A small workshop sells table-top robots to order, one at a time, to hobbyists, parents and school clubs. It needs a mini robot car that is driven over Wi-Fi from a phone's browser. It should be a boxy little character with two eyes, a light and a siren, and it must turn on the spot among the clutter on a table. About 30 a year will be made.

Every robot is sold with a promise of repair. A worn motor must come out with a small screwdriver, without soldering or breaking a glued joint. A hand switch must stop the drives whatever the software does. The body must show two colours without paint. Its battery supply is 3.7 V, as in the workshop's other robots.

The workshop prints plastics and solders by hand. There is no money for moulds.

| Need | Target or limit |
|---|---|
| Size over everything | 70 wide, 80 long, 85 high (mm) |
| Mass | 95 g at most |
| Speed | at least 0.3 m/s |
| Running time | 2 h at a mean 1.5 W |
| Control range | 30 m in the open |
| Charging | any USB-C lead, grip up to 12.35 x 6.5 mm; full within 4 h |
| Hand leaning on the top | 50 N; it still drives afterwards |
| Chair leg met at full speed | 11 N at the middle of the front, no damage |
| Fall from a table | 0.75 m; battery stays in place |
| Opening for repair | by hand, pull under 30 N; stays shut when lifted by its top |
| Floor | smooth; 1 mm crumbs and joints pass beneath |
| Surroundings | indoors, 10 to 35 °C |
| Material and bought parts | 60 euros a robot |
| Hand work | 3 hours a robot |

---

### Three watt-hours in a hand-sized body

Two hours at 1.5 W take 3 Wh. The battery is the heaviest bought item, so I settle it first.

| Battery at 3.7 V | Result | Verdict |
|---|---|---|
| One 13400 cell, 0.55 Ah | 2.0 Wh, 1.4 h | too short |
| One 18650 cell | ample energy, but about 45 g brings the robot to 107 g, or 124 g with solid prints | too heavy |
| Two 13400 cells in parallel | 3.7 x 1.1 = 4.1 Wh, 2.7 h, 21 g | chosen |

With its protection board each cell is 43 mm long. Both lie crosswise on the floor of a 60 mm cube that is 56.8 mm wide inside. They sit toward the rear, to load the driven wheels. The electronics go above them.

### Turning on the spot sizes the drive

Two rear wheels running opposite ways turn the robot without a steering linkage. The front needs a third support. A swivel castor turns easily, but needs a swivel bearing above it and room to swing. A skid has no moving part, but rubs all the time and catches on joints. I take a fixed roller, which rolls straight ahead and slips sideways in turns.

That slip sets the torque. At 83 g I estimate 0.26 N on each tyre and 0.30 N on the roller. The roller is 47 mm ahead of the axle and the track is 52.8 mm. With a friction of 0.3, each tyre must push 0.30 x 0.3 x 47 / 52.8 = 0.08 N. At a radius of 6.25 mm that is 0.5 mN m, and slightly more with the tyres' own scrub.

| Drive | Torque at the wheel | Verdict |
|---|---|---|
| Wheel on a bare 6 mm motor | about 0.5 mN m stalled, at best | cannot turn reliably |
| 12 x 10 mm gear motors | ample | about 10 g each; robot at 100 g, or 117 g with solid prints, too heavy |
| 6 mm motor with 26:1 head | 2 mN m rated, 4.5 stalled | chosen |

Silicone tyres grip at about 0.8, so they slip at 0.8 x 0.26 x 6.25 = 1.3 mN m, below the motor's rating. Pulsed at 50 %, the wheels turn at about 640 rpm: 640/60 x π x 12.5 mm = 0.42 m/s. The wheels run on the gear heads' own bushes.

The motor seat and its 1.4 mm wall reach 4.5 mm below the axle. A 12.5 mm tyre keeps them clear of the floor. The lowest points are the clamp screws' heads, at 1.7 mm.

### A frame that meets the chair leg

Frame and base could be one PLA print, which is cheaper. But motor pods below and cell saddles above leave no flat face to print from, and PLA is a poor spring for a bumper or a clamp. The underframe is therefore a separate piece in PA12: a 2.4 mm deck with a bumper loop, a roller fork and two pods.

The loop's bar is 2.4 mm square and spans 43.6 mm between arms about 16 mm long. As a portal frame, 11 N at its middle gives 11 x 43.6 / 4 x 0.58 = 69 N mm, or 30 MPa. Printed PA12 bears about 45. The loop stands 2 mm ahead of the eyes.

A 50 N hand on the middle of the top puts 22 N on the roller and 14 N on each wheel. Where the fork leaves the base's support, the stress is at most 22 x 4.25 / 6.9 = 14 MPa. The frame bears this. The small gear heads are not rated for 14 N.

Each motor slides into its pod from outside, and one screw draws a slit jaw onto the can. At about 20 N the jaw holds 2 x 20 x 0.25 x 3 = 30 mN m, against 4.5 at stall.

### Two colours from single-colour printers

A one-piece shell would need paint or a multi-colour printer, and would hide the cells. I cut the cube into a grey base, a black band and a grey cap. Each prints without support, since its overhangs slope or bridge short gaps. Walls are 1.6 mm.

The cap has four snap tongues, each pressing sideways with an estimated 1.5 N. Their holding faces lie at 60 degrees to the pull. With a friction of 0.25, they release at 4 x 1.5 x (1.73 + 0.25) / (1 - 0.43) = 21 N. The robot weighs about 1 N.

### One board to save hand wiring

Joining the modules wire by wire costs hours and invites mistakes. A fully populated custom board carries set-up costs that 30 robots a year cannot spread. I use a plain two-layer carrier for ready-made controller, driver, converter and charger modules. One of its locating pegs stands 1 mm further in on both axes, so the board fits only one way.

- **Supply:** the slide switch works a transistor that feeds driver and converter, so it cuts the drives regardless of software. A 1.5 A resetting fuse guards the battery.
- **Controller:** the converter gives 5.7 V, and a diode and 1,000 uF hold up the controller when the motors start. Its antenna is at the front, behind plastic only.
- **Charging:** 0.5 A, through a 14 x 8.4 mm port. A supply with a USB-C socket stays off until it finds 5.1 kΩ from a CC contact to ground, so the charger module is a type that has this resistor on both contacts.
- **Leads:** motor leads run under the deck, rise through one hole in the base and are gripped by slits. They pass the board in edge notches and end in keyed plugs. No lead crosses a moving joint.

### What each piece is made of

| Piece | Material, process | What that asks of the shape |
|---|---|---|
| Underframe | PA12, powder | slits that let powder out of the pods |
| Rear wheels (2) | PA12, powder | holds the flat in a 2.2 mm bore |
| Base | PLA, filament | stands on its plinth; holes drilled to size |
| Band | PLA, filament | upright; sloping chin, ledges and pocket roofs |
| Cap | PLA, filament | printed top down |
| Cell clip | PLA, filament | on its end, so the arches bend along the layers |
| Roller | PETG, filament | solid and flat, bore drilled |
| Carrier board | FR4, etched and drilled | hand-soldered joints |

Bought: motors with heads, cells, modules, silicone tube, foam tape, a 2 x 12 pin, seven 2.2 x 8 screws, switch, sounder, LED, plugs, small electronic parts and stick-on eyes.

### Building and repairing it

Roller and pin go into the frame first, then the motors with their wheels. The base is screwed on from below. Cells and clip follow, then the band is glued on with its LED. The soldered carrier drops in from above and takes two screws. Plugs, cap and eyes finish the robot.

To change a motor, pull off the cap, unplug, unscrew and lift out the carrier, slacken one clamp screw and draw the motor out. The motor's plug passes the pod's slot. The wheel is glued to the shaft, so a spare motor comes with a new wheel.

### Check against the brief

| Target | Verdict |
|---|---|
| Size | met: 60 x 71 x 73 mm, with loop and switch lever |
| Mass | missed: 83 g estimated, but about 100 g if every print comes out solid, as walls of 1.6 mm, four beads, do; before release the shell must lose at least 5 g plus the weight of the wheel bearings, its top must still bear the hand and the snaps must still hold, and a finished robot must be weighed |
| Speed | met by calculation: 0.42 m/s |
| Running time, 3.7 V | met by calculation: 2.7 h at 1.5 W |
| Range | to be tested |
| Driving from a phone's browser | not shown: the controller has Wi-Fi, but its control page isn't part of this model and must be tried with a phone |
| Charging | grip and time met: 1.1 / 0.5 = 2.2 h plus the taper, under 3 h; leads with USB-C at both ends met by calculation: against a supply's 56 kΩ to 5 V, the module's 5.1 kΩ puts 5 x 5.1 / (56 + 5.1) = 0.42 V on the CC contact, by which the supply knows a device; before release the charger must be tested with such a lead |
| 50 N hand | missed: frame holds, but 14 N a wheel may ruin a gear head |
| Chair leg | loop met by calculation: 30 MPa; a touch of the eyes to be tested |
| Fall | to be tested |
| Opening | to be tested: about 21 N if each tongue presses with 1.5 N, but near 40 N, a miss, if the walls behind the tongues do not give; their give must be worked out first, and the tongues thinned if the pull comes to 30 N or more; staying shut when lifted is met by calculation, 21 N against about 1 N |
| Floor | met: 1.7 mm clear |
| 10 to 35 °C | to be tested: charger and motors add their own heat, and PLA softens at about 55 °C |
| Turning on the spot | met by calculation: 0.5 mN m needed, 1.3 before slip; at 95 g 0.6 and 1.5, still below the motor's rating |
| Motor change, hand switch, two colours, two eyes | met |
| Light, siren | fitted and wired; the controller's program, which isn't part of this model, must still work them |
| Hand work | to be timed |
| Cost | not costed: parts and material must be priced against the 60 euros before orders are taken; filament shell, powder for three small pieces only, and ready-made modules serve it |

Before release the hand's load must come off the gear heads: each wheel needs a bearing on the underframe in line with the middle of its tyre, to be sized for 25 N, half of a hand right above the axle, that still lets the motor out. That adds parts, mass and width, of which 10 mm is free. The model doesn't have these bearings yet, and its shell is still the heavy one. The other weak spot is the low loop: when it stops the robot the body nods, and the eyes can still touch a wall. The nod has to be worked out, and the loop moved forward to suit, where 9 mm of length is free, or the eyes set back.

design.py (build123d, millimetres) builds the pieces and their assembly, and ends with product, the parts list, where each made piece names the folder of its shop programs. Its other words: bodies: what moves as one, the first standing still; joins: how the copies of a body hold; joints: a tree, each at 0 in the pose drawn; rolls: how it runs on the floor; cables: drawn only; order: each copy with the way it comes from, and how far; show: about six seconds of the product at work; along: threaded on before the wire is fixed; yearly: how many are made in a year; spec: the ratings, loads, sizes and flows of such a product; drives: what moves each axis. Part 1 of 2:

FILE: design.py
"""A printed Wi-Fi mini robot. A faceted cube on an underframe with two driven rear wheels and a front roller."""

import functools
import itertools
import math

from build123d import *


# The shell. Its heights count from the underside of the cube.
CUBE = 60
CHAMFER = 6
CORNER_CUT = 4
CUBE_Z = 13  # above the floor
BASE_H = 17
CAP_H = 13.5
CAP_SEAM = CUBE - CAP_H
WALL = 1.6  # four beads
HALF = CUBE / 2
INSIDE = HALF - WALL
PLINTH_H = 1.2
PLINTH_LEDGE = 0.1
PLINTH_SLOPE = 54
FLOOR = WALL - PLINTH_H
PANEL_W = 37
PANEL_PROUD = 3
PANEL_CHIN = 3.7
POCKET_W, POCKET_H, POCKET_DEEP = 30, 9, 1.5
POCKET_ROOF, POCKET_CUT = 3, 2
POCKET_SILLS = (11.2, 40)
PAD_T, PAD_MARGIN = 1.2, 2.5  # thickens the wall behind each pocket
LIP_T, LIP_H, LIP_GAP, LIP_FROM = 1.2, 3, 0.3, 19  # corner lips that locate the tiers
CAP_LIP_H, RIM_CHAMFER = 5, 0.8  # the cap's lips and the band's rim lead it in from 1.5 aside
LEAD_IN = 0.4
SEAM_W, SEAM_DEEP, SEAM_IN = 0.8, 0.3, 1.3  # the upright seam on the front left corner, and its distance from the side's edge
# The cap's four tapered snaps, of 1.5 N each: a push of about 6 N puts it on, a pull of about 20 N takes it off
TONGUE_X, TONGUE_W, TONGUE_ROOT, TONGUE_NECK, TONGUE_POINT = 14, 7, 2, 1.2, 0.6
TONGUE_GAP, TONGUE_BARB, TONGUE_LAND, TONGUE_RAMP = 0.5, 0.5, 0.4, 3.2
CATCH_Z, CATCH_DEEP, CATCH_H, CATCH_ANGLE, CATCH_PLAY = 37.9, 0.7, 3, 60, 0.05  # the holding faces' angle counts from the pull

# The back wall: switch, charging port, lamp, and slots for the siren's sound and the charger's heat
PORT_W, PORT_H, PORT_R = 14, 8.4, 2  # clears the grip of a USB-C plug, 12.35 x 6.5 at most
VENT_X, VENT_Z, VENT_W, VENT_H, VENTS = 14, 26, 1.6, 9, 3
LED_D, LED_H, LED_FLANGE_D, LED_FLANGE, LED_LEGS = 3, 5.2, 3.8, 1, 4  # T-1 package
LED_Z, LED_SEAT = 23.2, 3.2
LED_BOSS = LED_H - LED_FLANGE - WALL  # leaves the lens flush with the wall
LED_Y = INSIDE - LED_BOSS - LED_FLANGE

# The eyes
EYE_D, EYE_BACK = 10, 0.6
EYE_SPACING, EYE_Z = 14.6, 33.3
DOME_D, DOME_RIM, DOME_RISE, DOME_WALL = 8.6, 0.8, 2.6, 0.2
PUPIL_D, PUPIL_DROP = 5.8, 1

# The underframe. Its heights count from the floor.
FRAME_TOP = CUBE_Z - PLINTH_H
FRAME_T = 2.4
FRAME_UNDER = FRAME_TOP - FRAME_T
FRAME_W = 46
EYE_FRONT = -(HALF + PANEL_PROUD + EYE_BACK + DOME_RIM + DOME_RISE)
LOOP_LEAD = 2
FRAME_FRONT, FRAME_REAR = EYE_FRONT - LOOP_LEAD, 25
LOOP_BAR, LOOP_R = 2.4, 7
DECK_FRONT = -22
WINDOW_Y, WINDOW_W, WINDOW_L, WINDOW_R = -3, 28, 26, 4
RIB_T, RIB_H = 3.4, 1.6  # under the deck, between the roller and the window
FORK_W, FORK_FRONT, FORK_BLEND = 12, -29.4, 5
LUG_R = 2.7
POD_END = 1.4  # the shoulder behind the motor
POD_SLOT_W, POD_SLOT_H = 3.6, 5  # passes the motor's plug
JAW_X, JAW_W, JAW_CUT = 11.6, 9.6, 0.8  # the part of each pod that a screw draws shut on the motor's can
CLAMP_Y, CLAMP_Z, CLAMP_LUG, CLAMP_SLIT = 14.5, 3.5, 2, 1.2  # half of the slit takes up the seat's play, the rest squeezes
KEEPER_D, KEEPER_Y, KEEPER_Z = 2, 17.5, 4.7  # the bar that keeps the motor leads off the floor
PIN_D, PIN_HOLE = 2, 2.2  # ISO 2338 pin, set in epoxy
PEG_D, PEG_HOLE, PEG_H, BOSS_D = 2.4, 2.7, 2.4, 5.2  # locating pegs, and the bosses for pegs and screws
WIRE_HOLE_D, WIRE_HOLE_Y, WIRE_PAIR_X, WIRE_GRIP_X = 7, -12, 1.4, 5

# Wheels and motors
TYRE_D, TYRE_T, TYRE_W = 12.5, 0.5, 5.6  # a smooth black sleeve; it is of rubber, since the steering needs its grip
TYRE_GRIP = 0.025
WHEEL_D = TYRE_D - 2 * TYRE_T
WHEEL_EDGE = 0.4
WHEEL_PLAY = 0.1  # all round the shaft and its flat, for the glue
WHEEL_X = 23.6  # inner face
AXLE_Y, AXLE_Z = 20.5, TYRE_D / 2
POD_R, POD_BLEND = FRAME_REAR - AXLE_Y, FRAME_UNDER - AXLE_Z
ROLLER_D, ROLLER_W, ROLLER_BORE = 13, 4, 2.2
ROLLER_Y, ROLLER_Z = -26.5, ROLLER_D / 2
ROLLER_PLAY = 0.4
ROLLER_SLOT = ROLLER_W + 2 * ROLLER_PLAY
MOTOR_D, MOTOR_L, MOTOR_CAP, MOTOR_LEADS = 6, 12, 0.4, 2.4  # coreless motor 0612
HEAD_L, HEAD_NOSE_D, HEAD_NOSE = 5, 3.5, 0.3  # its 6 mm planetary head
SHAFT_D, SHAFT_FLAT, SHAFT_OUT = 2, 0.6, 4  # the head's output shaft; the flat counts from the axis
MOTOR_SEAT = 6.2  # a sliding fit for the 6 mm can and head
MOTOR_X = FRAME_W / 2  # the head's front face
WHEEL_GAP = WHEEL_X - MOTOR_X
POD_L = HEAD_L + MOTOR_L + POD_END

# The cells
CELL_D, CELL_L, GUARD_L, GUARD_FLAT = 13, 40, 3, 5
CELL_MID, CELL_PITCH = 8.5, 19
CELL_YS = (CELL_MID - CELL_PITCH / 2, CELL_MID + CELL_PITCH / 2)
CELL_X = -(CELL_L + GUARD_L) / 2
TAPE_T, TAPE_L, TAPE_ARC = 1, 20, 72
SADDLE_L, SADDLE_W, SADDLE_H = 28, 31, 2
CELL_Z = FLOOR + 0.4 + TAPE_T + CELL_D / 2
GUARD_X, GUARD_Z, GUARD_PADS = CELL_X + CELL_L + GUARD_L / 2, CUBE_Z + CELL_Z + GUARD_FLAT, 5
CLIP_L, CLIP_T, CLIP_BRIDGE, CLIP_GAP, CLIP_WRAP = 24, 1.6, 2.4, 0.2, 50  # it reaches so many degrees past the top of each cell
CLIP_Z = CELL_Z + 3.8  # its seat on the base, which keeps the screw's force off the cells

BOARD_W, BOARD_T, BOARD_CORNER, BOARD_Z = 52, 1.2, 1.5, 39
BOARD_TOP = CUBE_Z + BOARD_Z + BOARD_T
MOUNT = 22.5
MOUNTS = ((MOUNT, -MOUNT), (1 - MOUNT, MOUNT - 1))  # one peg stands further in, so the board fits one way only
SCREWS = ((MOUNT, MOUNT), (-MOUNT, -MOUNT))
SCREW_D, SCREW_L, SCREW_TIP, SCREW_HEAD_D, SCREW_HEAD_H = 2.2, 8, 1.8, 4.2, 1.8  # pan head, forms its own thread
SCREW_HOLE, SCREW_PILOT, SCREW_DEEP = 2.4, 1.8, 7.8
LEDGE_W, LEDGE_H, SCREW_BOSS_H = 5.5, 1, 8
NOTCH_X, NOTCH_Y, NOTCH_L, NOTCH_R = 22.5, 3.5, 11, 1
RELIEF_W, RELIEF_DEEP, TAB_Y = 11, 1.3, 27.8  # notches that clear the cap's tongues, and the tab between the rear two
PITCH, POST, POST_HOLE, TAIL = 2.54, 0.64, 1, 3  # 0.1 inch pin headers
SOCKET_H, SOCKET_DEEP = 8.5, 6.5
CONTACT_GRIP = 0.04  # by which a socket grips its pin or plug
MODULE_T = 1.2
CONTROLLER_AT, CONTROLLER_W, CONTROLLER_L, CONTROLLER_SHIFT = (-11, -13), 18, 22.5, -0.8  # ESP32-C3 SuperMini
CONTROLLER_ROWS = 6 * PITCH
ROW = [(3.5 - n) * PITCH for n in range(8)]
CONTROLLER_PINS = [(-CONTROLLER_ROWS / 2, y) for y in ROW] + [(CONTROLLER_ROWS / 2, y) for y in ROW[::-1]]
DRIVER_AT, DRIVER_W, DRIVER_L = (10, -13), 21, 24.7  # MX1508 module
DRIVER_PINS = [(3.5 * PITCH, 0), (3.5 * PITCH, -PITCH), *((n * PITCH, -4 * PITCH) for n in (-2, -1, 1, 2)), *((n * PITCH, 4 * PITCH) for n in (-2, -1, 1, 2))]
CONVERTER_AT, CONVERTER_L, CONVERTER_W = (0, 13.7), 36, 17  # MT3608 module
CONVERTER_PINS = [(15.5, 3.5), (15.5, -3.5), (-15.5, 3.5), (-15.5, -3.5)]  # IN+, IN-, OUT+, OUT-; plus lies on the edge with the inductor and the rectifier
USB_W, USB_H, USB_L, USB_OUT = 8.9, 3.2, 7.4, 1.5  # USB-C receptacle, and how far it overhangs its module
CHARGER_W, CHARGER_L = 17, 26  # TP4056 module; like the capacitor and the sounder it hangs under the board
CHARGER_AT = (0, INSIDE - LIP_GAP - USB_OUT - CHARGER_L / 2)
CHARGER_PINS = [(7, 11), (-7, 11), (7, -11), (-7, -11)]  # IN+, IN-, BAT+, BAT-, seen from the side of its parts
PORT_Z = BOARD_Z - PITCH - MODULE_T - USB_H / 2
SWITCH_AT, SWITCH_L, SWITCH_W, SWITCH_H = (0, 25.4), 8.6, 4.4, 4.5  # right-angle slide switch; its height lies along the lever
SWITCH_PITCH, SWITCH_HOLE, SWITCH_LEGS, SWITCH_LEG_HOLE = 2, 0.9, 8.2, 1.5
LEVER_L, LEVER_W, LEVER_T, LEVER_TRAVEL, LEVER_PLAY = 4, 2, 1.5, 2, 0.5
SOUNDER_AT, SOUNDER_D, SOUNDER_H, SOUNDER_PITCH, SOUNDER_HOLE = (11.3, -14.2), 12.2, 6.5, 5, 1
CAPACITOR_AT, CAPACITOR_D, CAPACITOR_H, CAPACITOR_PITCH, CAPACITOR_HOLE = (2.2, -8.2), 8, 12, 3.5, 0.8
DIODE_AT, DIODE_HOLE = (-8, -11), 1.1
RESISTOR_AT, RESISTOR_HOLE = (-14, -11), 0.8
AXIAL_PITCH = 4 * PITCH
CHIPS_AT = {  # fuses, transistor, resistors and capacitors on the board's upper face, most of them under the modules
    "F1": (20.3, 9.6), "F2": (11.5, 2.9), "F3": (0, -0.6), "Q1": (11, 10.2),
    "R2": (11.3, -8), "R3": (7, 16.2), "R4": (10.05, 16.2), "C2": (15, -14.3), "C3": (11, 13.2),
}
PH = dict(pitch=2, long=5.9, wide=4.5, shift=-0.55, high=6, wall=0.5, floor=1.2, mated=8, pin=0.5, hole=0.75)  # JST PH, two poles
PICO = dict(pitch=1.25, long=4.25, wide=3.2, shift=0.45, high=4.2, wall=0.4, floor=1, mated=5.7, pin=0.3, hole=0.5)  # Molex PicoBlade, two poles
BATTERY_AT = (22.3, 15.5)
MOTOR_SOCKET_X, MOTOR_SOCKET_Y = 16.5, 2.3
LAMP_AT = (-22.3, 15.5)
POWER_WIRE, FINE_WIRE = 1.2, 0.8

# Where the frame is fixed to the base: in front of the cells and between them
FIXING_X, FIXING_FRONT = 17.5, -17
PEGS = ((FIXING_X, FIXING_FRONT), (-FIXING_X, CELL_MID))
FRAME_SCREWS = [(-x, y) for x, y in PEGS]
FRAME_BORES = ((PEGS, PEG_HOLE, PEG_H + 0.6), (FRAME_SCREWS, SCREW_PILOT, SCREW_L - FRAME_T + 0.8))  # places, diameter, depth

SIDES = (1, -1)
UP = (Align.CENTER, Align.CENTER, Align.MIN)
DOWN = (Align.CENTER, Align.CENTER, Align.MAX)


# ---------------------------------------------------------------- shell


def octagon(half, diagonal):
    """The corners of a square whose corners are cut where |x| + |y| reaches the diagonal."""
    short = diagonal - half
    return [(half, -short), (half, short), (short, half), (-short, half), (-half, short), (-half, -short), (-short, -half), (short, -half)]


def plan(inset):
    """The band's outline, moved in by the inset."""
    return octagon(HALF - inset, CUBE - CHAMFER - inset * math.sqrt(2))


@functools.cache
def faceted_cube(inset=0, bottom=0):
    """The cube with its twelve edges chamfered and its eight corners cut, all moved in by the inset."""
    reach = {2: CUBE - CHAMFER, 3: 3 * HALF - 2 * CHAMFER - CORNER_CUT}
    with BuildPart() as cube:
        with Locations((0, 0, bottom)):
            Box(CUBE - 2 * inset, CUBE - 2 * inset, CUBE - inset - bottom, align=UP)
        for way in itertools.product((-1, 0, 1), repeat=3):
            if (count := sum(map(abs, way))) in reach:
                out = Vector(way).normalized()
                split(bisect_by=Plane(Vector(0, 0, HALF) + out * (reach[count] / math.sqrt(count) - inset), z_dir=out), keep=Keep.BOTTOM)
    return cube.part


@functools.cache
def side_pocket():
    """A finger pocket in the left side, with its sill at z = 0, a sloping roof and cut upper corners."""
    w, eave = POCKET_W / 2, POCKET_H - POCKET_ROOF
    with BuildPart() as pocket:
        with BuildSketch(Plane.YZ.offset(HALF)):
            Polygon((-w, 0), (w, 0), (w, eave), (w - POCKET_CUT, POCKET_H), (POCKET_CUT - w, POCKET_H), (-w, eave), align=None)
        extrude(amount=-POCKET_DEEP)
        split(bisect_by=Plane((HALF, 0, POCKET_H), z_dir=(-POCKET_ROOF, 0, POCKET_DEEP)), keep=Keep.BOTTOM)
    return pocket.part


def frustum(back, front):
    """A flat-sided block between two rectangles that face forward, each as (y, width, bottom, top)."""
    with BuildPart() as block:
        for y, width, bottom, top in (back, front):
            with BuildSketch(Plane.XZ.offset(-y)):
                with Locations((0, (bottom + top) / 2)):
                    Rectangle(width, top - bottom)
        loft(ruled=True)
    return block.part


@functools.cache
def shell():
    """The whole hollow cube, from which base, band and cap are cut."""
    panel = frustum((-HALF, CUBE - 2 * CHAMFER, BASE_H, CAP_SEAM), (-HALF - PANEL_PROUD, PANEL_W, BASE_H + PANEL_CHIN, CAP_SEAM))
    hollow = frustum((-INSIDE, PANEL_W + 2 * PANEL_PROUD, BASE_H + WALL, CATCH_Z), (-INSIDE - PANEL_PROUD, PANEL_W - WALL, BASE_H + WALL + PANEL_CHIN, CATCH_Z - PANEL_PROUD))
    outside, room, pocket = faceted_cube(), faceted_cube(WALL, FLOOR), side_pocket()
    with BuildPart() as body:
        add(outside)
        add(panel)
        with BuildSketch():
            Polygon(*octagon(HALF - CHAMFER - PLINTH_LEDGE, CUBE - 2 * CHAMFER - CORNER_CUT - PLINTH_LEDGE * math.sqrt(2)), align=None)
        extrude(amount=-PLINTH_H, taper=PLINTH_SLOPE)
        add(room, mode=Mode.SUBTRACT)
        add(hollow, mode=Mode.SUBTRACT)
        for turn, sill in itertools.product((0, 180), POCKET_SILLS):
            with BuildSketch(Plane.YZ.rotated((0, 0, turn)).offset(INSIDE)):
                with Locations((0, sill + POCKET_H / 2)):
                    Rectangle(POCKET_W + 2 * PAD_MARGIN, POCKET_H + 2 * PAD_MARGIN)
            extrude(amount=-PAD_T, taper=45)
            add(pocket.moved(Location((0, 0, sill), (0, 0, turn))), mode=Mode.SUBTRACT)
    return body.part


def corner_lips(seam, way, height):
    """Four lips that grow out of the corner facets and reach past the seam, up (way 1) or down (-1), into the band."""
    face, back = WALL + LIP_GAP, WALL + LIP_GAP + LIP_T
    outside = faceted_cube(WALL / 2)
    with BuildPart() as lips:
        with BuildSketch(Plane.XY.offset(seam)):
            Polygon(*plan(0), align=None)
        extrude(amount=-way * CAP_H)
        add(outside, mode=Mode.INTERSECT)
        with BuildSketch(Plane.XY.offset(seam)):
            Polygon(*plan(face), align=None)
        extrude(amount=way * height)
        chamfer(lips.edges().group_by(Axis.Z)[-1 if way > 0 else 0], LEAD_IN)
        with BuildSketch():
            Polygon(*plan(back), align=None)
            Rectangle(2 * LIP_FROM, CUBE)
            Rectangle(CUBE, 2 * LIP_FROM)
        extrude(amount=CUBE, mode=Mode.SUBTRACT)
    return lips.part


def make_base():
    whole, lips = shell(), corner_lips(BASE_H, 1, LIP_H)
    seat = CELL_D / 2 + TAPE_T
    with BuildPart() as base:
        add(whole)
        split(bisect_by=Plane.XY.offset(BASE_H), keep=Keep.BOTTOM)
        add(lips)
        # Saddles and end stops for the cells
        with Locations((0, CELL_MID, FLOOR)):
            Box(SADDLE_L, SADDLE_W, SADDLE_H, align=UP)
        with BuildSketch(Plane.YZ):
            with Locations(*[(y, CELL_Z) for y in CELL_YS]):
                Circle(seat)
        extrude(amount=SADDLE_L / 2, both=True, mode=Mode.SUBTRACT)
        with Locations(*[(side * (CELL_X - LIP_GAP - LIP_T / 2), y, FLOOR) for side in SIDES for y in CELL_YS]):
            Box(LIP_T, 4, 4, align=UP)
        # The ribbed post for the cells' clip
        with Locations((0, CELL_MID, FLOOR)):
            Box(CLIP_L, WALL, CLIP_Z - FLOOR, align=UP)
            Cylinder(BOSS_D / 2, CLIP_Z - FLOOR, align=UP)
        with Locations((0, CELL_MID, CLIP_Z)):
            CounterSinkHole(SCREW_PILOT / 2, SCREW_HOLE / 2, SCREW_DEEP, 90)
        # A notch in the plinth clears the roller, and a pad inside keeps the wall whole above it
        with Locations((0, DECK_FRONT, FLOOR)):
            Box(ROLLER_SLOT + 2 * WALL, 2 * WALL, PLINTH_H, align=UP)
        with Locations((0, DECK_FRONT, 0)):
            Box(ROLLER_SLOT, ROLLER_D, PLINTH_H, align=(Align.CENTER, Align.MAX, Align.MAX), mode=Mode.SUBTRACT)
        # Blind bosses for the frame's pegs and screws
        for places, bore, depth in FRAME_BORES:
            with Locations(*[(x, y, FLOOR) for x, y in places]):
                Cylinder(BOSS_D / 2, depth + 0.8, align=UP)
            with Locations(*[Location((x, y, -PLINTH_H), (180, 0, 0)) for x, y in places]):
                CounterSinkHole(bore / 2, bore / 2 + 0.3, depth, 90)
        # Room for the tips of the clamp screws
        with Locations(*[(side * JAW_X, CLAMP_Y, -PLINTH_H) for side in SIDES]):
            Cylinder(SCREW_HOLE / 2, CLAMP_SLIT, align=UP, mode=Mode.SUBTRACT)
        # Way for the motor leads and their plugs, chamfered at both mouths, with a slit to each side that grips a pair
        with Locations((0, WIRE_HOLE_Y, FLOOR), Location((0, WIRE_HOLE_Y, -PLINTH_H), (180, 0, 0))):
            CounterSinkHole(WIRE_HOLE_D / 2, WIRE_HOLE_D / 2 + LEAD_IN, WALL, 90)
        with Locations((0, WIRE_HOLE_Y, FLOOR)):
            Box(2 * (WIRE_GRIP_X + 1.5 * FINE_WIRE), FINE_WIRE, WALL, align=DOWN, mode=Mode.SUBTRACT)
    return base.part


def make_cell_clip():
    """Arches over both cells and keeps them in their saddles in a fall; z = 0 is its seat"""
    inner, axis_z = CELL_D / 2 + CLIP_GAP, CELL_Z - CLIP_Z
    with BuildPart() as clip:
        with BuildSketch(Plane.YZ):
            with Locations((CELL_PITCH / 2, axis_z)):
                Circle(inner + CLIP_T)
            split(bisect_by=Plane((CELL_PITCH / 2, axis_z, 0), z_dir=Vector(0, 1, 0).rotate(Axis.Z, 90 - CLIP_WRAP)), keep=Keep.TOP)
            split(bisect_by=Plane.XZ, keep=Keep.BOTTOM)
            Rectangle(CELL_PITCH / 2, CLIP_BRIDGE, align=(Align.MIN, Align.MIN))
            with Locations((CELL_PITCH / 2, axis_z)):
                Circle(inner, mode=Mode.SUBTRACT)
            mirror(about=Plane.YZ)
        extrude(amount=CLIP_L / 2, both=True)
        with Locations((0, 0, CLIP_BRIDGE)):
            Hole(SCREW_HOLE / 2)
    return clip.part


def ledge(height):
    """A round-ended bracket under the board, on a corner wall that lies toward +x, with a 45 degree underside."""
    centre, wall = MOUNT * math.sqrt(2), (CUBE - CHAMFER) / math.sqrt(2) - WALL / 2
    with BuildPart() as bracket:
        with BuildSketch(Plane.XY.offset(BOARD_Z)):
            with Locations((centre, 0)):
                Circle(LEDGE_W / 2)
                Rectangle(wall - centre, LEDGE_W, align=(Align.MIN, Align.CENTER))
        extrude(amount=BASE_H - BOARD_Z)
        split(bisect_by=Plane((centre - LEDGE_W / 2, 0, BOARD_Z - height), z_dir=(1, 0, 1)), keep=Keep.TOP)
    return bracket.part


def rim_lead_in():
    """What the chamfer takes from the band's inner rim; it leaves out the sides, where the pockets thin the wall."""
    with BuildPart() as funnel:
        with BuildSketch(Plane.XY.offset(CAP_SEAM)):
            Polygon(*plan(WALL - RIM_CHAMFER), align=None)
        extrude(amount=-RIM_CHAMFER, taper=45)
        Box(CUBE, POCKET_W + 2 * PAD_T, CUBE, align=UP, mode=Mode.SUBTRACT)
    return funnel.part


def make_band():
    whole, screw_boss, peg_ledge, lead_in = shell(), ledge(SCREW_BOSS_H), ledge(LEDGE_H), rim_lead_in()
    eave, sill = CATCH_Z - CATCH_DEEP / math.tan(math.radians(CATCH_ANGLE)), CATCH_Z - CATCH_H
    back_wall = Plane.XZ.offset(-HALF)
    with BuildPart() as band:
        add(whole)
        split(bisect_by=Plane.XY.offset(BASE_H), keep=Keep.TOP)
        split(bisect_by=Plane.XY.offset(CAP_SEAM), keep=Keep.BOTTOM)
        add(lead_in, mode=Mode.SUBTRACT)
        # The seam: a fine groove on the corner, from the lower pocket's height to the upper one's, in which the layers start
        with BuildSketch(Plane.XY.offset(POCKET_SILLS[1])):
            with Locations(Location((HALF, CHAMFER - HALF), 45) * Pos(-SEAM_IN, 0)):
                Polygon((-SEAM_W / 2, 0), (SEAM_W / 2, 0), (0, SEAM_DEEP), align=None)
        extrude(amount=POCKET_SILLS[0] + POCKET_H - POCKET_SILLS[1], mode=Mode.SUBTRACT)
        # Two ledges with pegs and two screw bosses for the carrier board
        with PolarLocations(0, 2, -45):
            add(peg_ledge)
        with PolarLocations(0, 2, 45):
            add(screw_boss)
        with Locations(*[(x, y, BOARD_Z) for x, y in MOUNTS]):
            Cylinder(PEG_D / 2, 2 * BOARD_T, align=UP)
        chamfer(band.edges().filter_by(GeomType.CIRCLE).group_by(Axis.Z)[-1], LEAD_IN)
        with Locations(*[(x, y, BOARD_Z) for x, y in SCREWS]):
            CounterSinkHole(SCREW_PILOT / 2, SCREW_HOLE / 2, SCREW_DEEP, 90)
        # Grooves for the cap's tongues
        for turn, side in itertools.product((0, 180), SIDES):
            with BuildSketch(Plane.YZ.rotated((0, 0, turn)).offset(side * TONGUE_X)):
                Polygon((INSIDE, CATCH_Z), (INSIDE, sill), (INSIDE + CATCH_DEEP, sill + CATCH_DEEP), (INSIDE + CATCH_DEEP, eave), align=None)
            extrude(amount=TONGUE_W / 2 + 1, both=True, mode=Mode.SUBTRACT)
        # The switch's notch, which is open above so that the board drops in, the charging port and the slots
        with BuildSketch(back_wall):
            with Locations((SWITCH_AT[0], BOARD_Z + BOARD_T + (SWITCH_W - LEVER_T) / 2 - LEVER_PLAY)):
                Rectangle(LEVER_W + LEVER_TRAVEL + 2 * LEVER_PLAY, CAP_H, align=(Align.CENTER, Align.MIN))
            with Locations((CHARGER_AT[0], PORT_Z)):
                RectangleRounded(PORT_W, PORT_H, PORT_R)
            with Locations(*[(side * VENT_X, VENT_Z) for side in SIDES]):
                with GridLocations(2 * VENT_W, 0, VENTS, 1):
                    SlotOverall(VENT_H, VENT_W, rotation=90)
        extrude(amount=WALL, mode=Mode.SUBTRACT)
        # Seat of the LED
        with Locations(Location((0, INSIDE, LED_Z), (90, 0, 0))):
            Cone(LED_SEAT + LED_BOSS, LED_SEAT, LED_BOSS, align=UP)
        with Locations(Location((0, INSIDE - LED_BOSS, LED_Z), (90, 0, 0))):
            CounterSinkHole(LED_SEAT / 2, LED_SEAT / 2 + 0.15, LED_BOSS + WALL, 90)
    return band.part


def make_cap():
    whole, lips = shell(), corner_lips(CAP_SEAM, -1, CAP_LIP_H)
    face, tip, slope = INSIDE - TONGUE_GAP, INSIDE + TONGUE_BARB, 1 / math.tan(math.radians(CATCH_ANGLE))
    crest, neck = CATCH_Z - CATCH_PLAY - TONGUE_BARB * slope, CATCH_Z - CATCH_PLAY + TONGUE_GAP * slope
    root = CUBE + HALF - CHAMFER - WALL / math.sqrt(2) - face  # in the middle of the chamfer's wall
    back, end = face - TONGUE_NECK, crest - TONGUE_LAND - TONGUE_RAMP
    with BuildPart() as cap:
        add(whole)
        split(bisect_by=Plane.XY.offset(CAP_SEAM), keep=Keep.TOP)
        add(lips)
        # Two pointed tongues in front and two behind, about halfway out to the corners, so that no edge lifts alone
        for turn, side in itertools.product((0, 180), SIDES):
            with BuildSketch(Plane.YZ.rotated((0, 0, turn)).offset(side * TONGUE_X)):
                Polygon((face - TONGUE_ROOT, root + TONGUE_ROOT), (face - TONGUE_ROOT, root), (back, neck), (back, end), (back + TONGUE_POINT, end),
                        (tip, crest - TONGUE_LAND), (tip, crest), (face, neck), (face, root), align=None)
            extrude(amount=TONGUE_W / 2, both=True)
    return cap.part


# ---------------------------------------------------------------- running gear


def make_underframe():
    """Stands in the robot's own coordinates: a flat deck with the bumper loop, the roller's fork and two clamping motor pods below it."""
    inner, clamp_reach = FRAME_W - 2 * LOOP_BAR, AXLE_Y - CLAMP_Y + BOSS_D / 2
    with BuildPart() as frame:
        with BuildSketch(Plane.XY.offset(FRAME_TOP)) as deck:
            with Locations((0, FRAME_FRONT)):
                Rectangle(FRAME_W, FRAME_REAR - FRAME_FRONT, align=(Align.CENTER, Align.MIN))
            fillet(deck.vertices().group_by(Axis.Y)[0], LOOP_R)
            with Locations((0, DECK_FRONT)):
                Rectangle(inner, DECK_FRONT - FRAME_FRONT - LOOP_BAR, align=(Align.CENTER, Align.MAX), mode=Mode.SUBTRACT)
                Rectangle(FORK_W, DECK_FRONT - FORK_FRONT, align=(Align.CENTER, Align.MAX))
            fillet([v for v in deck.vertices() if math.isclose(v.Y, FRAME_FRONT + LOOP_BAR)], LOOP_R - LOOP_BAR)
            fillet([v for v in deck.vertices() if math.isclose(v.Y, DECK_FRONT) and math.isclose(abs(v.X), FORK_W / 2)], FORK_BLEND)
            with Locations((0, WINDOW_Y)):
                RectangleRounded(WINDOW_W, WINDOW_L, WINDOW_R, mode=Mode.SUBTRACT)
        extrude(amount=-FRAME_T)
        # A rib spreads the roller's load
        with BuildSketch(Plane.XZ.offset(WINDOW_L / 2 - WINDOW_Y)):
            Polygon((-WINDOW_W / 2, FRAME_UNDER), (-FORK_W / 2, FRAME_UNDER - RIB_H), (FORK_W / 2, FRAME_UNDER - RIB_H), (WINDOW_W / 2, FRAME_UNDER), align=None)
        extrude(amount=RIB_T, dir=(0, -1, 0))
        # Lugs, and the roller's slot between them
        with BuildSketch(Plane.YZ):
            with Locations((ROLLER_Y, ROLLER_Z)):
                Circle(LUG_R)
            Polygon((FORK_FRONT, FRAME_UNDER), (ROLLER_Y - LUG_R, ROLLER_Z), (ROLLER_Y + LUG_R, ROLLER_Z), (DECK_FRONT, FRAME_UNDER), align=None)
        extrude(amount=FORK_W / 2, both=True)
        with Locations((0, ROLLER_Y, 0)):
            Box(ROLLER_SLOT, ROLLER_D + ROLLER_PLAY, FRAME_TOP, align=UP, mode=Mode.SUBTRACT)
        with Locations(Location((FORK_W / 2, ROLLER_Y, ROLLER_Z), (0, 90, 0))):
            CounterSinkHole(PIN_HOLE / 2, PIN_HOLE / 2 + 0.3, FORK_W, 90)
        # Motor pods
        for side in SIDES:
            with BuildSketch(Plane.YZ.offset(side * MOTOR_X)):
                with BuildLine():
                    Polyline((AXLE_Y - POD_R - POD_BLEND, FRAME_UNDER), (FRAME_REAR, FRAME_UNDER), (FRAME_REAR, AXLE_Z))
                    ThreePointArc((FRAME_REAR, AXLE_Z), (AXLE_Y, AXLE_Z - POD_R), (AXLE_Y - POD_R, AXLE_Z))
                    CenterArc((AXLE_Y - POD_R - POD_BLEND, AXLE_Z), POD_BLEND, 0, 90)
                make_face()
            extrude(amount=POD_L, dir=(-side, 0, 0))
            # The clamp: a lug in front of the pod, slit across, and two cuts that leave the jaw hanging on the rear wall
            with BuildSketch(Plane.XY.offset(FRAME_UNDER)) as lug:
                with Locations((side * JAW_X, AXLE_Y)):
                    Rectangle(JAW_W, clamp_reach, align=(Align.CENTER, Align.MAX))
                fillet(lug.vertices().group_by(Axis.Y)[0], BOSS_D / 2)
            extrude(amount=CLAMP_Z - FRAME_UNDER)
            with Locations((side * JAW_X, AXLE_Y, CLAMP_Z + CLAMP_LUG)):
                Box(JAW_W, clamp_reach, CLAMP_SLIT, align=(Align.CENTER, Align.MAX, Align.MIN), mode=Mode.SUBTRACT)
            with Locations(*[(side * JAW_X + end * (JAW_W + JAW_CUT) / 2, AXLE_Y, 0) for end in SIDES]):
                Box(JAW_CUT, 2 * clamp_reach, CLAMP_Z + CLAMP_LUG + CLAMP_SLIT, align=UP, mode=Mode.SUBTRACT)
            with Locations((side * JAW_X, CLAMP_Y, CLAMP_Z)):
                Cylinder(SCREW_HOLE / 2, CLAMP_LUG, align=UP, mode=Mode.SUBTRACT)
                Cylinder(SCREW_PILOT / 2, FRAME_TOP, align=UP, mode=Mode.SUBTRACT)
            with Locations(Location((side * MOTOR_X, AXLE_Y, AXLE_Z), (0, side * 90, 0))):
                CounterSinkHole(MOTOR_SEAT / 2, MOTOR_SEAT / 2 + 0.3, HEAD_L + MOTOR_L, 90)
                Box(POD_SLOT_H, POD_SLOT_W, POD_L, align=DOWN, mode=Mode.SUBTRACT)
        with Locations(Location((0, KEEPER_Y, KEEPER_Z), (0, 90, 0))):
            Cylinder(KEEPER_D / 2, FRAME_W - 2 * POD_L)
        # Two pegs locate the base and two screws hold it
        with Locations(*[(x, y, FRAME_TOP) for x, y in PEGS]):
            Cylinder(PEG_D / 2, PEG_H, align=UP)
        chamfer(frame.edges().group_by(Axis.Z)[-1], LEAD_IN)
        with Locations(*[(x, y, FRAME_TOP) for x, y in FRAME_SCREWS]):
            Hole(SCREW_HOLE / 2, FRAME_T)
    return frame.part


def shaft_section(play=0):
    """The round with one flat by which the shaft drives the wheel."""
    with BuildSketch() as section:
        Circle(SHAFT_D / 2 + play)
        split(bisect_by=Plane.YZ.offset(SHAFT_FLAT + play), keep=Keep.BOTTOM)
    return section.sketch


def make_rear_wheel():
    bore = shaft_section(WHEEL_PLAY)
    with BuildPart() as wheel:
        Cylinder(WHEEL_D / 2, TYRE_W, align=UP)
        chamfer(wheel.edges().filter_by(GeomType.CIRCLE), WHEEL_EDGE)
        # The shaft ends on the floor of the bore, which sets the wheel's gap to the pod
        extrude(bore, amount=SHAFT_OUT - WHEEL_GAP, mode=Mode.SUBTRACT)
        chamfer(wheel.faces().sort_by(Axis.Z)[0].inner_wires()[0].edges(), 0.3)
    return wheel.part


def make_tyre():
    """A ring of silicone tube that is stretched on the wheel and draws in over its chamfers."""
    r, lip = WHEEL_D * (1 - TYRE_GRIP) / 2, WHEEL_D / 2 - WHEEL_EDGE
    with BuildPart() as tyre:
        with BuildSketch(Plane.XZ) as section:
            Polygon((lip, 0), (TYRE_D / 2, 0), (TYRE_D / 2, TYRE_W), (lip, TYRE_W), (r, TYRE_W - WHEEL_EDGE), (r, WHEEL_EDGE), align=None)
            fillet(section.vertices().group_by(Axis.X)[-1], TYRE_T + 0.2)
        revolve(axis=Axis.Z)
    return tyre.part


def make_roller():
    with BuildPart() as roller:
        Cylinder(ROLLER_D / 2, ROLLER_W)
        chamfer(roller.edges().filter_by(GeomType.CIRCLE), 0.3)
        with Locations((0, 0, ROLLER_W / 2)):
            CounterSinkHole(ROLLER_BORE / 2, ROLLER_BORE / 2 + 0.3, ROLLER_W, 90)
    return roller.part


def make_roller_pin():
    with BuildPart() as pin:
        Cylinder(PIN_D / 2, FORK_W, align=UP)
        chamfer(pin.edges().filter_by(GeomType.CIRCLE), 0.2)
    return pin.part


def make_motor_can():
    """Like head and shaft, it counts from the head's front face."""
    with BuildPart() as can:
        with Locations((0, 0, -HEAD_L)):
            Cylinder(MOTOR_D / 2, MOTOR_L, align=DOWN)
        chamfer(can.edges().group_by(Axis.Z)[-1], 0.2)
        with Locations((0, 0, -HEAD_L - MOTOR_L)):
            Cylinder(MOTOR_D / 2 - 0.5, MOTOR_CAP, align=UP, mode=Mode.SUBTRACT)
    return can.part


def make_gear_head():
    with BuildPart() as head:
        Cylinder(MOTOR_D / 2, HEAD_L, align=DOWN)
        chamfer(head.edges().group_by(Axis.Z)[-1], 0.2)
        Cylinder(HEAD_NOSE_D / 2, HEAD_NOSE, align=UP)
        with Locations((0, 0, HEAD_NOSE)):
            Hole(SHAFT_D / 2 + 0.03, HEAD_L - 0.5)
    return head.part


def make_motor_shaft():
    flatted = shaft_section()
    with BuildPart() as shaft:
        extrude(flatted, amount=SHAFT_OUT)
        chamfer(shaft.edges().group_by(Axis.Z)[-1], 0.1)
        with Locations((0, 0, HEAD_NOSE)):
            Cylinder(SHAFT_D / 2, HEAD_L - 0.6, align=DOWN)
    return shaft.part


# ---------------------------------------------------------------- eyes


def make_eye_back():
    with BuildPart() as back:
        Cylinder(EYE_D / 2, EYE_BACK, align=UP)
    return back.part


def dome(mode):
    with BuildPart() as skin:
        for wall, how in ((0, Mode.ADD), (DOME_WALL, Mode.SUBTRACT)):
            r, top = DOME_D / 2 - wall, DOME_RIM + DOME_RISE - wall
            with BuildSketch(Plane.XZ):
                with BuildLine():
                    Polyline((0, top), (0, 0), (r, 0), (r, DOME_RIM))
                    TangentArc((0, top), (r, DOME_RIM), tangent=(1, 0))
                make_face()
            revolve(axis=Axis.Z, mode=how)
        with Locations((0, -PUPIL_DROP)):
            Cylinder(PUPIL_D / 2, DOME_RIM + DOME_RISE + 1, align=UP, mode=mode)
    return skin.part


def make_eye_dome():
    return dome(Mode.SUBTRACT)


def make_pupil():
    return dome(Mode.INTERSECT)


# ---------------------------------------------------------------- electrics


def make_cell():
    with BuildPart() as cell:
        Cylinder(CELL_D / 2, CELL_L, align=UP)
        fillet(cell.edges().group_by(Axis.Z)[0], 1)
    return cell.part


def make_cell_guard():
    """The protection board under its tape; the leads leave from the flat."""
    with BuildPart() as guard:
        with Locations((0, 0, CELL_L)):
            Cylinder(CELL_D / 2, GUARD_L, align=UP)
        split(bisect_by=Plane.YZ.offset(-GUARD_FLAT), keep=Keep.TOP)
    return guard.part


def make_foam_tape():
    with BuildPart() as tape:
        with BuildSketch(Plane.XZ.rotated((0, 0, -TAPE_ARC / 2))):
            with Locations((CELL_D / 2 + TAPE_T / 2, 0)):
                Rectangle(TAPE_T, TAPE_L)
        revolve(axis=Axis.Z, revolution_arc=TAPE_ARC)
    return tape.part


def spread(at, pins):
    return [(at[0] + x, at[1] + y) for x, y in pins]


def across(pitch):
    return [(-pitch / 2, 0), (pitch / 2, 0)]


def along(pitch):
    return [(0, -pitch / 2), (0, pitch / 2)]


# Each part's holes in the carrier board: (diameter, places in the order of its pins)
HOLES = {
    "A1": (POST_HOLE, spread(CONTROLLER_AT, CONTROLLER_PINS)),
    "J5": (POST_HOLE, spread(DRIVER_AT, DRIVER_PINS)),
    "J6": (POST_HOLE, spread(CONVERTER_AT, CONVERTER_PINS)),
    "A2": (POST_HOLE, spread(CHARGER_AT, [(-x, y) for x, y in CHARGER_PINS])),  # it hangs face down, so left and right change places
    "SW1": (SWITCH_HOLE, spread(SWITCH_AT, [(n * SWITCH_PITCH, 0) for n in (1, 0, -1)])),
    "BZ1": (SOUNDER_HOLE, spread(SOUNDER_AT, along(SOUNDER_PITCH))),
    "C1": (CAPACITOR_HOLE, spread(CAPACITOR_AT, along(CAPACITOR_PITCH)[::-1])),
    "D1": (DIODE_HOLE, spread(DIODE_AT, along(AXIAL_PITCH)[::-1])),
    "R1": (RESISTOR_HOLE, spread(RESISTOR_AT, along(AXIAL_PITCH))),
    "J1": (PH["hole"], spread(BATTERY_AT, across(PH["pitch"]))),
    "J2": (PICO["hole"], spread((MOTOR_SOCKET_X, MOTOR_SOCKET_Y), along(PICO["pitch"]))),
    "J3": (PICO["hole"], spread((-MOTOR_SOCKET_X, MOTOR_SOCKET_Y), along(PICO["pitch"]))),
    "J4": (PICO["hole"], spread(LAMP_AT, across(PICO["pitch"]))),
}
LEG_HOLES = (SWITCH_LEG_HOLE, spread(SWITCH_AT, across(SWITCH_LEGS)))


def make_carrier_board():
    edge = BOARD_W / 2
    with BuildPart() as board:
        with BuildSketch():
            Polygon(*octagon(edge, BOARD_W - BOARD_CORNER), align=None)
            with Locations(*[(side * edge, NOTCH_Y) for side in SIDES]):
                RectangleRounded(2 * (edge - NOTCH_X), NOTCH_L, NOTCH_R, mode=Mode.SUBTRACT)
            with GridLocations(2 * TONGUE_X, BOARD_W + 2 * NOTCH_R, 2, 2):
                RectangleRounded(RELIEF_W, 2 * (RELIEF_DEEP + NOTCH_R), NOTCH_R, mode=Mode.SUBTRACT)
            Rectangle(2 * TONGUE_X - RELIEF_W, TAB_Y, align=(Align.CENTER, Align.MIN))
            for d, places in (*HOLES.values(), LEG_HOLES, (PEG_HOLE, MOUNTS), (SCREW_HOLE, SCREWS)):
                with Locations(*places):
                    Circle(d / 2, mode=Mode.SUBTRACT)
        extrude(amount=BOARD_T)
    return board.part


def tapping_screw():
    with BuildPart() as screw:
        Cylinder(SCREW_HEAD_D / 2, SCREW_HEAD_H, align=UP)
        fillet(screw.edges().group_by(Axis.Z)[-1], 0.8)
        Cylinder(SCREW_D / 2, SCREW_L - SCREW_TIP, align=DOWN)
        with Locations((0, 0, -SCREW_L)):
            Cone(0.2, SCREW_D / 2, SCREW_TIP, align=UP)
        with BuildSketch(Plane.XY.offset(SCREW_HEAD_H)):
            Rectangle(2, 0.5)
            Rectangle(0.5, 2)
        extrude(amount=-1, mode=Mode.SUBTRACT)
    return screw.part


def make_board_screw():
    return tapping_screw()


def make_chassis_screw():
    return tapping_screw()


def module_board(width, length, shift=0):
    """A module's own board; z = 0 is the underside of its headers' bars."""
    with BuildPart() as board:
        with BuildSketch(Plane.XY.offset(PITCH)):
            with Locations((0, shift)):
                RectangleRounded(width, length, 1)
        extrude(amount=MODULE_T)
    return board.part


def headers(pins, tail):
    with BuildPart() as strip:
        with Locations(*pins):
            Box(PITCH, PITCH, PITCH, align=UP)
            Box(POST, POST, tail, align=DOWN)
    return strip.part


def parts_on_module(blocks=(), cans=()):
    """Packages on a module's board: blocks as (x, y, width, length, height), cans as (x, y, diameter, height)."""
    with BuildPart() as parts:
        for x, y, width, length, height in blocks:
            with Locations((x, y, PITCH + MODULE_T)):
                Box(width, length, height, align=UP)
        for x, y, diameter, height in cans:
            with Locations((x, y, PITCH + MODULE_T)):
                Cylinder(diameter / 2, height, align=UP)
    return parts.part


def make_controller():
    return module_board(CONTROLLER_W, CONTROLLER_L, CONTROLLER_SHIFT)


def make_controller_pins():
    return headers(CONTROLLER_PINS, 6)


def make_controller_chips():
    """Processor, crystal, regulator, two buttons and the ceramic antenna."""
    return parts_on_module([(0, -4.5, 5, 5, 0.9), (-4.6, -5, 2.5, 3.2, 0.7), (4.6, -4, 1.6, 2.9, 1.1), (-3, 1.2, 4, 3, 1.6), (3, 1.2, 4, 3, 1.6), (0, -10.4, 7, 2, 1.2)])


def usb_receptacle(edge):
    """USB-C receptacle, opening 8.3 x 2.6, at the module's edge that lies at this y."""
    mouth = Plane.XZ.offset(-edge - USB_OUT)
    with BuildPart() as usb:
        with BuildSketch(mouth):
            with Locations((0, PITCH + MODULE_T + USB_H / 2)):
                RectangleRounded(USB_W, USB_H, 1.3)
        extrude(amount=USB_L)
        with BuildSketch(mouth):
            with Locations((0, PITCH + MODULE_T + USB_H / 2)):
                RectangleRounded(8.3, 2.6, 1)
                Rectangle(6.7, 0.7, mode=Mode.SUBTRACT)
        extrude(amount=6.2, mode=Mode.SUBTRACT)
    return usb.part


def make_controller_usb():
    return usb_receptacle(CONTROLLER_SHIFT + CONTROLLER_L / 2)


def make_controller_socket():
    places = [(0, y) for y in ROW]
    with BuildPart() as strip:
        Box(2.5, len(ROW) * PITCH, SOCKET_H, align=UP)
        with Locations(*places):
            Box(0.25, 0.6, TAIL, align=DOWN)
        with BuildSketch(Plane.XY.offset(SOCKET_H)):
            with Locations(*places):
                Rectangle(POST - CONTACT_GRIP, POST - CONTACT_GRIP)  # between the contact springs
        extrude(amount=-SOCKET_DEEP, mode=Mode.SUBTRACT)
        with BuildSketch(Plane.XY.offset(SOCKET_H)):
            with Locations(*places):
                Rectangle(POST + 2 * LEAD_IN, POST + 2 * LEAD_IN)
        extrude(amount=-LEAD_IN, taper=45, mode=Mode.SUBTRACT)
    return strip.part


def make_driver():
    return module_board(DRIVER_W, DRIVER_L)


def make_driver_pins():
    return headers(DRIVER_PINS, TAIL)


def make_driver_parts():
    """The double H-bridge, two ceramic and two electrolytic capacitors."""
    return parts_on_module([(-1, -2, 10, 4, 1.6), (-4, 4, 1.2, 2, 0.9), (-7, 4, 1.2, 2, 0.9)], [(4, 4.5, 5, 5.4), (-8, -6.5, 4, 5.4)])


def make_converter():
    return module_board(CONVERTER_L, CONVERTER_W)


def make_converter_pins():
    return headers(CONVERTER_PINS, TAIL)


def make_converter_parts():
    """Inductor, switching chip, rectifier and two ceramic capacitors."""
    return parts_on_module([(8, 3.5, 7, 7, 4), (0, 5, 2.9, 1.6, 1.1), (-7, 5, 4.3, 2.6, 2.2), (9, -4, 1.6, 3.2, 1.2), (-11.5, -1, 1.6, 3.2, 1.2)])


def make_converter_trimmer():
    with BuildPart() as trimmer:
        with Locations((-2, -3, PITCH + MODULE_T)):
            Box(9.5, 10, 4.8, align=UP)
        with Locations(Location((2.75, -6, PITCH + MODULE_T + 3.4), (0, 90, 0))):
            Cylinder(1.1, 1.5, align=UP)
    return trimmer.part


def make_charger():
    return module_board(CHARGER_W, CHARGER_L)


def make_charger_pins():
    return headers(CHARGER_PINS, TAIL)


def make_charger_parts():
    """The charging chip, its current-setting resistor, two ceramic capacitors, two lamps and the resistors of the two CC contacts."""
    return parts_on_module([(0, -2, 4, 5, 1.6), (-5, -2, 0.8, 1.6, 0.5), (0, 3.5, 2, 1.2, 0.9), (0, -8, 2, 1.2, 0.9), (6.5, 5, 1.6, 0.8, 0.6), (6.5, 2.5, 1.6, 0.8, 0.6), (-3, 5.2, 0.8, 1.6, 0.5), (3, 5.2, 0.8, 1.6, 0.5)])


def make_charger_usb():
    return usb_receptacle(CHARGER_L / 2)


def make_switch_body():
    """Lies on the board, with its lever toward -y."""
    with BuildPart() as body:
        with Locations(Location((0, 0, SWITCH_W / 2), (90, 0, 0))):
            Box(SWITCH_L - 0.4, SWITCH_W - 0.4, SWITCH_H)
            with Locations((0, 0, 0.4)):
                Box(SWITCH_L, SWITCH_W, SWITCH_H - 0.8)  # the steel frame
            with Locations((0, 0, SWITCH_H / 2)):
                Box(LEVER_W + LEVER_TRAVEL + 0.2, LEVER_T + 0.2, 2, mode=Mode.SUBTRACT)
        with Locations((0, 0, -TAIL)):
            with GridLocations(SWITCH_PITCH, 0, 3, 1):
                Box(0.6, 0.4, TAIL + 1, align=UP)
            with Locations(*across(SWITCH_LEGS)):
                Box(0.3, 1.1, TAIL + 1, align=UP)
    return body.part


def make_switch_lever():
    """Stands at on."""
    with BuildPart() as lever:
        with Locations(Location((-LEVER_TRAVEL / 2, -SWITCH_H / 2 - LEVER_L, SWITCH_W / 2), (90, 0, 0))):
            Box(LEVER_W, LEVER_T, LEVER_L + 0.95, align=DOWN)
    return lever.part


def make_sounder():
    with BuildPart() as sounder:
        Cylinder(SOUNDER_D / 2, SOUNDER_H, align=UP)
        chamfer(sounder.edges().group_by(Axis.Z)[-1], LEAD_IN)
        with Locations((0, 0, SOUNDER_H)):
            Hole(1, 3)
        with Locations(*across(SOUNDER_PITCH)):
            Cylinder(0.3, TAIL, align=DOWN)
    return sounder.part


def make_capacitor():
    with BuildPart() as capacitor:
        Cylinder(CAPACITOR_D / 2, CAPACITOR_H, align=UP)
        fillet(capacitor.edges().filter_by(GeomType.CIRCLE), 0.5)
        with Locations(*across(CAPACITOR_PITCH)):
            Cylinder(0.3, TAIL, align=DOWN)
    return capacitor.part


def socket(kind):
    """A top-entry header with a keyway in its front wall. Its row of pins lies on the x axis, off the middle of the body."""
    with BuildPart() as body:
        with Locations((0, kind["shift"])):
            Box(kind["long"], kind["wide"], kind["high"], align=UP)
            with Locations((0, 0, kind["floor"])):
                Box(kind["long"] - 2 * kind["wall"], kind["wide"] - 2 * kind["wall"] - CONTACT_GRIP, kind["high"], align=UP, mode=Mode.SUBTRACT)
            with Locations((0, -kind["wide"] / 2, kind["high"] / 2)):
                Box(kind["pitch"], kind["wide"], kind["high"], align=UP, mode=Mode.SUBTRACT)
        with Locations(*[(x, y, -TAIL) for x, y in across(kind["pitch"])]):
            Cylinder(kind["pin"] / 2, TAIL + kind["high"] - 1, align=UP)
    return body.part


def plug(kind):
    """Its crimp housing with the key, as it sits in the header."""
    with BuildPart() as body:
        with Locations((0, kind["shift"], kind["floor"])):
            Box(kind["long"] - 2 * kind["wall"], kind["wide"] - 2 * kind["wall"], kind["high"] - kind["floor"], align=UP)
        chamfer(body.edges().group_by(Axis.Z)[0], 0.3)
        with Locations((0, kind["shift"], kind["high"])):
            Box(kind["long"], kind["wide"], kind["mated"] - kind["high"], align=UP)
            with Locations((0, -kind["wide"] / 2 + kind["wall"] / 2)):
                Box(kind["pitch"] - 0.2, kind["wall"], kind["high"] / 2 - 0.2, align=DOWN)
        with Locations(*across(kind["pitch"])):
            Cylinder(kind["pin"] / 2, kind["high"], align=UP, mode=Mode.SUBTRACT)
    return body.part


def make_battery_socket():
    return socket(PH)


def make_battery_plug():
    return plug(PH)


def make_lead_socket():
    return socket(PICO)


def make_lead_plug():
    return plug(PICO)


def make_led():
    with BuildPart() as led:
        Cylinder(LED_FLANGE_D / 2, LED_FLANGE, align=UP)
        Cylinder(LED_D / 2, LED_H - LED_D / 2, align=UP)
        with Locations((0, 0, LED_H - LED_D / 2)):
            Sphere(LED_D / 2)
        with Locations(*across(PITCH)):
            Box(0.5, 0.5, LED_LEGS, align=DOWN)
    return led.part


# ---------------------------------------------------------------- wiring


def lead(d, colour, *corners):
    """A wire on the chassis along straight runs, with a bend of a good three diameters at each corner."""
    points = [Vector(p) for p in corners]
    ways = [(b - a).normalized() for a, b in zip(points, points[1:])]
    through = [(points[0], ways[0])]
    for corner, before, after in zip(points[1:], ways, ways[1:]):
        setback = 3.2 * d * math.tan(math.radians(before.get_angle(after)) / 2)
        through += [(corner - before * setback, before), (corner + after * setback, after)]
    through.append((points[-1], ways[-1]))
    return {"d": d, "finish": f"{colour} pvc", "through": [["chassis", list(at), list(way)] for at, way in through]}

def motor_lead(side, pole, colour):
    """From the motor's rear cap over the keeper bar and forward under the deck, up through the floor's slit and the board's notch, and down into its plug."""
    y, x, grip_x = AXLE_Y - pole * MOTOR_LEADS / 2, side * (WIRE_PAIR_X + pole * 0.55), side * (WIRE_GRIP_X + pole * 0.45)
    notch_x, notch_y = side * (NOTCH_X + 1.5), pole * PICO["pitch"] / 2
    plug_x, plug_y, plug_z = side * MOTOR_SOCKET_X, MOTOR_SOCKET_Y + notch_y, BOARD_TOP + PICO["mated"]
    cross_z = CUBE_Z + BOARD_Z - 16 - pole * 0.6
    return lead(FINE_WIRE, colour, (side * (MOTOR_X - HEAD_L - MOTOR_L + MOTOR_CAP), y, AXLE_Z), (x, y, AXLE_Z), (grip_x, WIRE_HOLE_Y, AXLE_Z + 2), (grip_x, WIRE_HOLE_Y, cross_z),
                (notch_x, notch_y, cross_z + 11), (notch_x, notch_y, plug_z + 4), (plug_x, plug_y, plug_z + 4), (plug_x, plug_y, plug_z))


def cell_link(pole, colour):
    """Joins like poles of the two cells."""
    x, top = GUARD_X - pole * 0.7, GUARD_Z + 6
    a, b = (y + pole * GUARD_PADS / 2 for y in CELL_YS)
    return lead(POWER_WIRE, colour, (x, a, GUARD_Z), (x, a, top), (x, b, top), (x, b, GUARD_Z))


def battery_lead(pole, colour):
    """Plus from the rear cell and minus from the front one, so that they share the load; up through the board's notch and down into the plug."""
    x, y = GUARD_X + pole * 0.7, CELL_YS[pole > 0] + pole * GUARD_PADS / 2
    notch = (NOTCH_X + 2 - pole * 0.8, NOTCH_Y + 2.5 + pole * 0.5)
    plug_x, plug_z = BATTERY_AT[0] - pole * PH["pitch"] / 2, BOARD_TOP + PH["mated"]
    return lead(POWER_WIRE, colour, (x, y, GUARD_Z), (x, y, GUARD_Z + 8), (*notch, CUBE_Z + BOARD_Z - 8), (*notch, plug_z + 4.5), (plug_x, BATTERY_AT[1], plug_z + 4.5), (plug_x, BATTERY_AT[1], plug_z))


def lamp_lead(pole, colour):
    """From a leg of the LED under the board, up through its notch and down into the plug."""
    x, z = pole * PITCH / 2, CUBE_Z + LED_Z
    notch = (-NOTCH_X - 1.8 + pole * 0.6, NOTCH_Y + 3 - pole * 0.6)
    plug_x, plug_z = LAMP_AT[0] + pole * PICO["pitch"] / 2, BOARD_TOP + PICO["mated"]
    return lead(FINE_WIRE, colour, (x, LED_Y - LED_LEGS, z), (x, 15 - pole * 0.8, z), (*notch, z), (*notch, plug_z + 4), (plug_x, LAMP_AT[1], plug_z + 4), (plug_x, LAMP_AT[1], plug_z))


# ---------------------------------------------------------------- the robot

if __name__ == "__main__":
    cube = Pos(0, 0, CUBE_Z)
    eyes = [Location((side * EYE_SPACING / 2, -HALF - PANEL_PROUD, CUBE_Z + EYE_Z), (90, 0, 0)) for side in SIDES]
    motors = [Location((side * MOTOR_X, AXLE_Y, AXLE_Z), (0, side * 90, 0)) for side in SIDES]
    wheels = [motor * Pos(0, 0, WHEEL_GAP) for motor in motors]
    cells = [Location((CELL_X, y, CUBE_Z + CELL_Z), (0, 90, 0)) for y in CELL_YS]
    controller = Pos(*CONTROLLER_AT, BOARD_TOP + SOCKET_H)
    driver, converter, battery = (Pos(*at, BOARD_TOP) for at in (DRIVER_AT, CONVERTER_AT, BATTERY_AT))
    charger = Location((*CHARGER_AT, CUBE_Z + BOARD_Z), (0, 180, 0))
    switch = Location((*SWITCH_AT, BOARD_TOP), (0, 0, 180))
    clip = Pos(0, CELL_MID, CUBE_Z + CLIP_Z)
    screws = [
        *(Location((side * JAW_X, CLAMP_Y, CLAMP_Z), (180, 0, 0)) for side in SIDES),
        *(Location((x, y, FRAME_UNDER), (180, 0, 0)) for x, y in FRAME_SCREWS),
        clip * Pos(0, 0, CLIP_BRIDGE),
    ]
    leads = [*(Location((side * MOTOR_SOCKET_X, MOTOR_SOCKET_Y, BOARD_TOP), (0, 0, 90)) for side in SIDES), Pos(*LAMP_AT, BOARD_TOP)]
    assembly = Compound(children=[
        Pos() * make_underframe(),  # Underframe-1
        cube * make_base(),  # Base-1
        cube * make_band(),  # Band-1
        cube * make_cap(),  # Cap-1
        *[place * make_eye_back() for place in eyes],  # Eye back
        *[place * Pos(0, 0, EYE_BACK) * make_eye_dome() for place in eyes],  # Eye dome
        *[place * Pos(0, 0, EYE_BACK) * make_pupil() for place in eyes],  # Pupil
        *[place * make_motor_can() for place in motors],  # Motor can
        *[place * make_gear_head() for place in motors],  # Gear head
        *[place * make_motor_shaft() for place in motors],  # Motor shaft
        *[place * make_rear_wheel() for place in wheels],  # Rear wheel
        *[place * make_tyre() for place in wheels],  # Tyre
        Location((0, ROLLER_Y, ROLLER_Z), (0, 90, 0)) * make_roller(),  # Roller-1
        Location((-FORK_W / 2, ROLLER_Y, ROLLER_Z), (0, 90, 0)) * make_roller_pin(),  # Roller pin-1
        *[place * make_chassis_screw() for place in screws],  # Chassis screw
        *[place * Pos(0, 0, -CELL_X) * make_foam_tape() for place in cells],  # Foam tape
        *[place * make_cell() for place in cells],  # Cell
        *[place * make_cell_guard() for place in cells],  # Cell guard
        clip * make_cell_clip(),  # Cell clip-1
        Pos(0, 0, CUBE_Z + BOARD_Z) * make_carrier_board(),  # Carrier board-1
        *[Pos(x, y, BOARD_TOP) * make_board_screw() for x, y in SCREWS],  # Board screw
        *[Pos(CONTROLLER_AT[0] + side * CONTROLLER_ROWS / 2, CONTROLLER_AT[1], BOARD_TOP) * make_controller_socket() for side in SIDES],  # Controller socket
        controller * make_controller(),  # Controller-1
        controller * make_controller_pins(),  # Controller pins-1
        controller * make_controller_chips(),  # Controller chips-1
        controller * make_controller_usb(),  # Controller USB-1
        driver * make_driver(),  # Driver-1
        driver * make_driver_pins(),  # Driver pins-1
        driver * make_driver_parts(),  # Driver parts-1
        converter * make_converter(),  # Converter-1
        converter * make_converter_pins(),  # Converter pins-1
        converter * make_converter_parts(),  # Converter parts-1
        converter * make_converter_trimmer(),  # Converter trimmer-1
        charger * make_charger(),  # Charger-1
        charger * make_charger_pins(),  # Charger pins-1
        charger * make_charger_parts(),  # Charger parts-1
        charger * make_charger_usb(),  # Charger USB-1
        switch * make_switch_body(),  # Switch body-1
        switch * make_switch_lever(),  # Switch lever-1
        Location((*SOUNDER_AT, CUBE_Z + BOARD_Z), (180, 0, 90)) * make_sounder(),  # Sounder-1
        Location((*CAPACITOR_AT, CUBE_Z + BOARD_Z), (180, 0, 90)) * make_capacitor(),  # Capacitor-1
        battery * make_battery_socket(),  # Battery socket-1
        battery * make_battery_plug(),  # Battery plug-1
        *[place * make_lead_socket() for place in leads],  # Lead socket
        *[place * make_lead_plug() for place in leads],  # Lead plug
        Location((0, LED_Y, CUBE_Z + LED_Z), (-90, 0, 0)) * make_led(),  # LED-1
    ])

GREY, LIGHT_GREY, BLACK = "#b4b6ba plastic", "#c8c9cc plastic", "#131315 plastic"
EYE = "self-adhesive wiggle eye 10 mm"
MOTOR = "coreless motor 6 x 12, 3 V, 0.4 A stalled, with 26:1 planetary gearbox, 1200 rpm, shaft 2 with flat, 150 mm leads"
CELL = "lithium-ion cell 13400, 3.7 V, 550 mAh, 3 A, with protection board: voltage, current and thermistor cut-offs"
CONTROLLER = "ESP32-C3 SuperMini Wi-Fi controller module, 5 V 0.5 W, with pin headers"
DRIVER = "MX1508 motor driver module, two H-bridges, 2 to 10 V, 1.5 A each, with pin headers"
CONVERTER = "MT3608 step-up converter module, 2 to 24 V in, 2 A, with pin headers"
CHARGER = "TP4056 lithium charger module, USB-C 5 V in with 5.1 kohm from each CC contact to ground, 4.2 V CC/CV, set to 0.5 A, with pin headers"
SWITCH = "slide switch SPDT, 8.6 x 4.4, 2 mm travel, lever 4, right angle"
CONTROLLER_UNIT = ["Controller-1", "Controller pins-1", "Controller chips-1", "Controller USB-1"]
DRIVER_UNIT = ["Driver-1", "Driver pins-1", "Driver parts-1"]
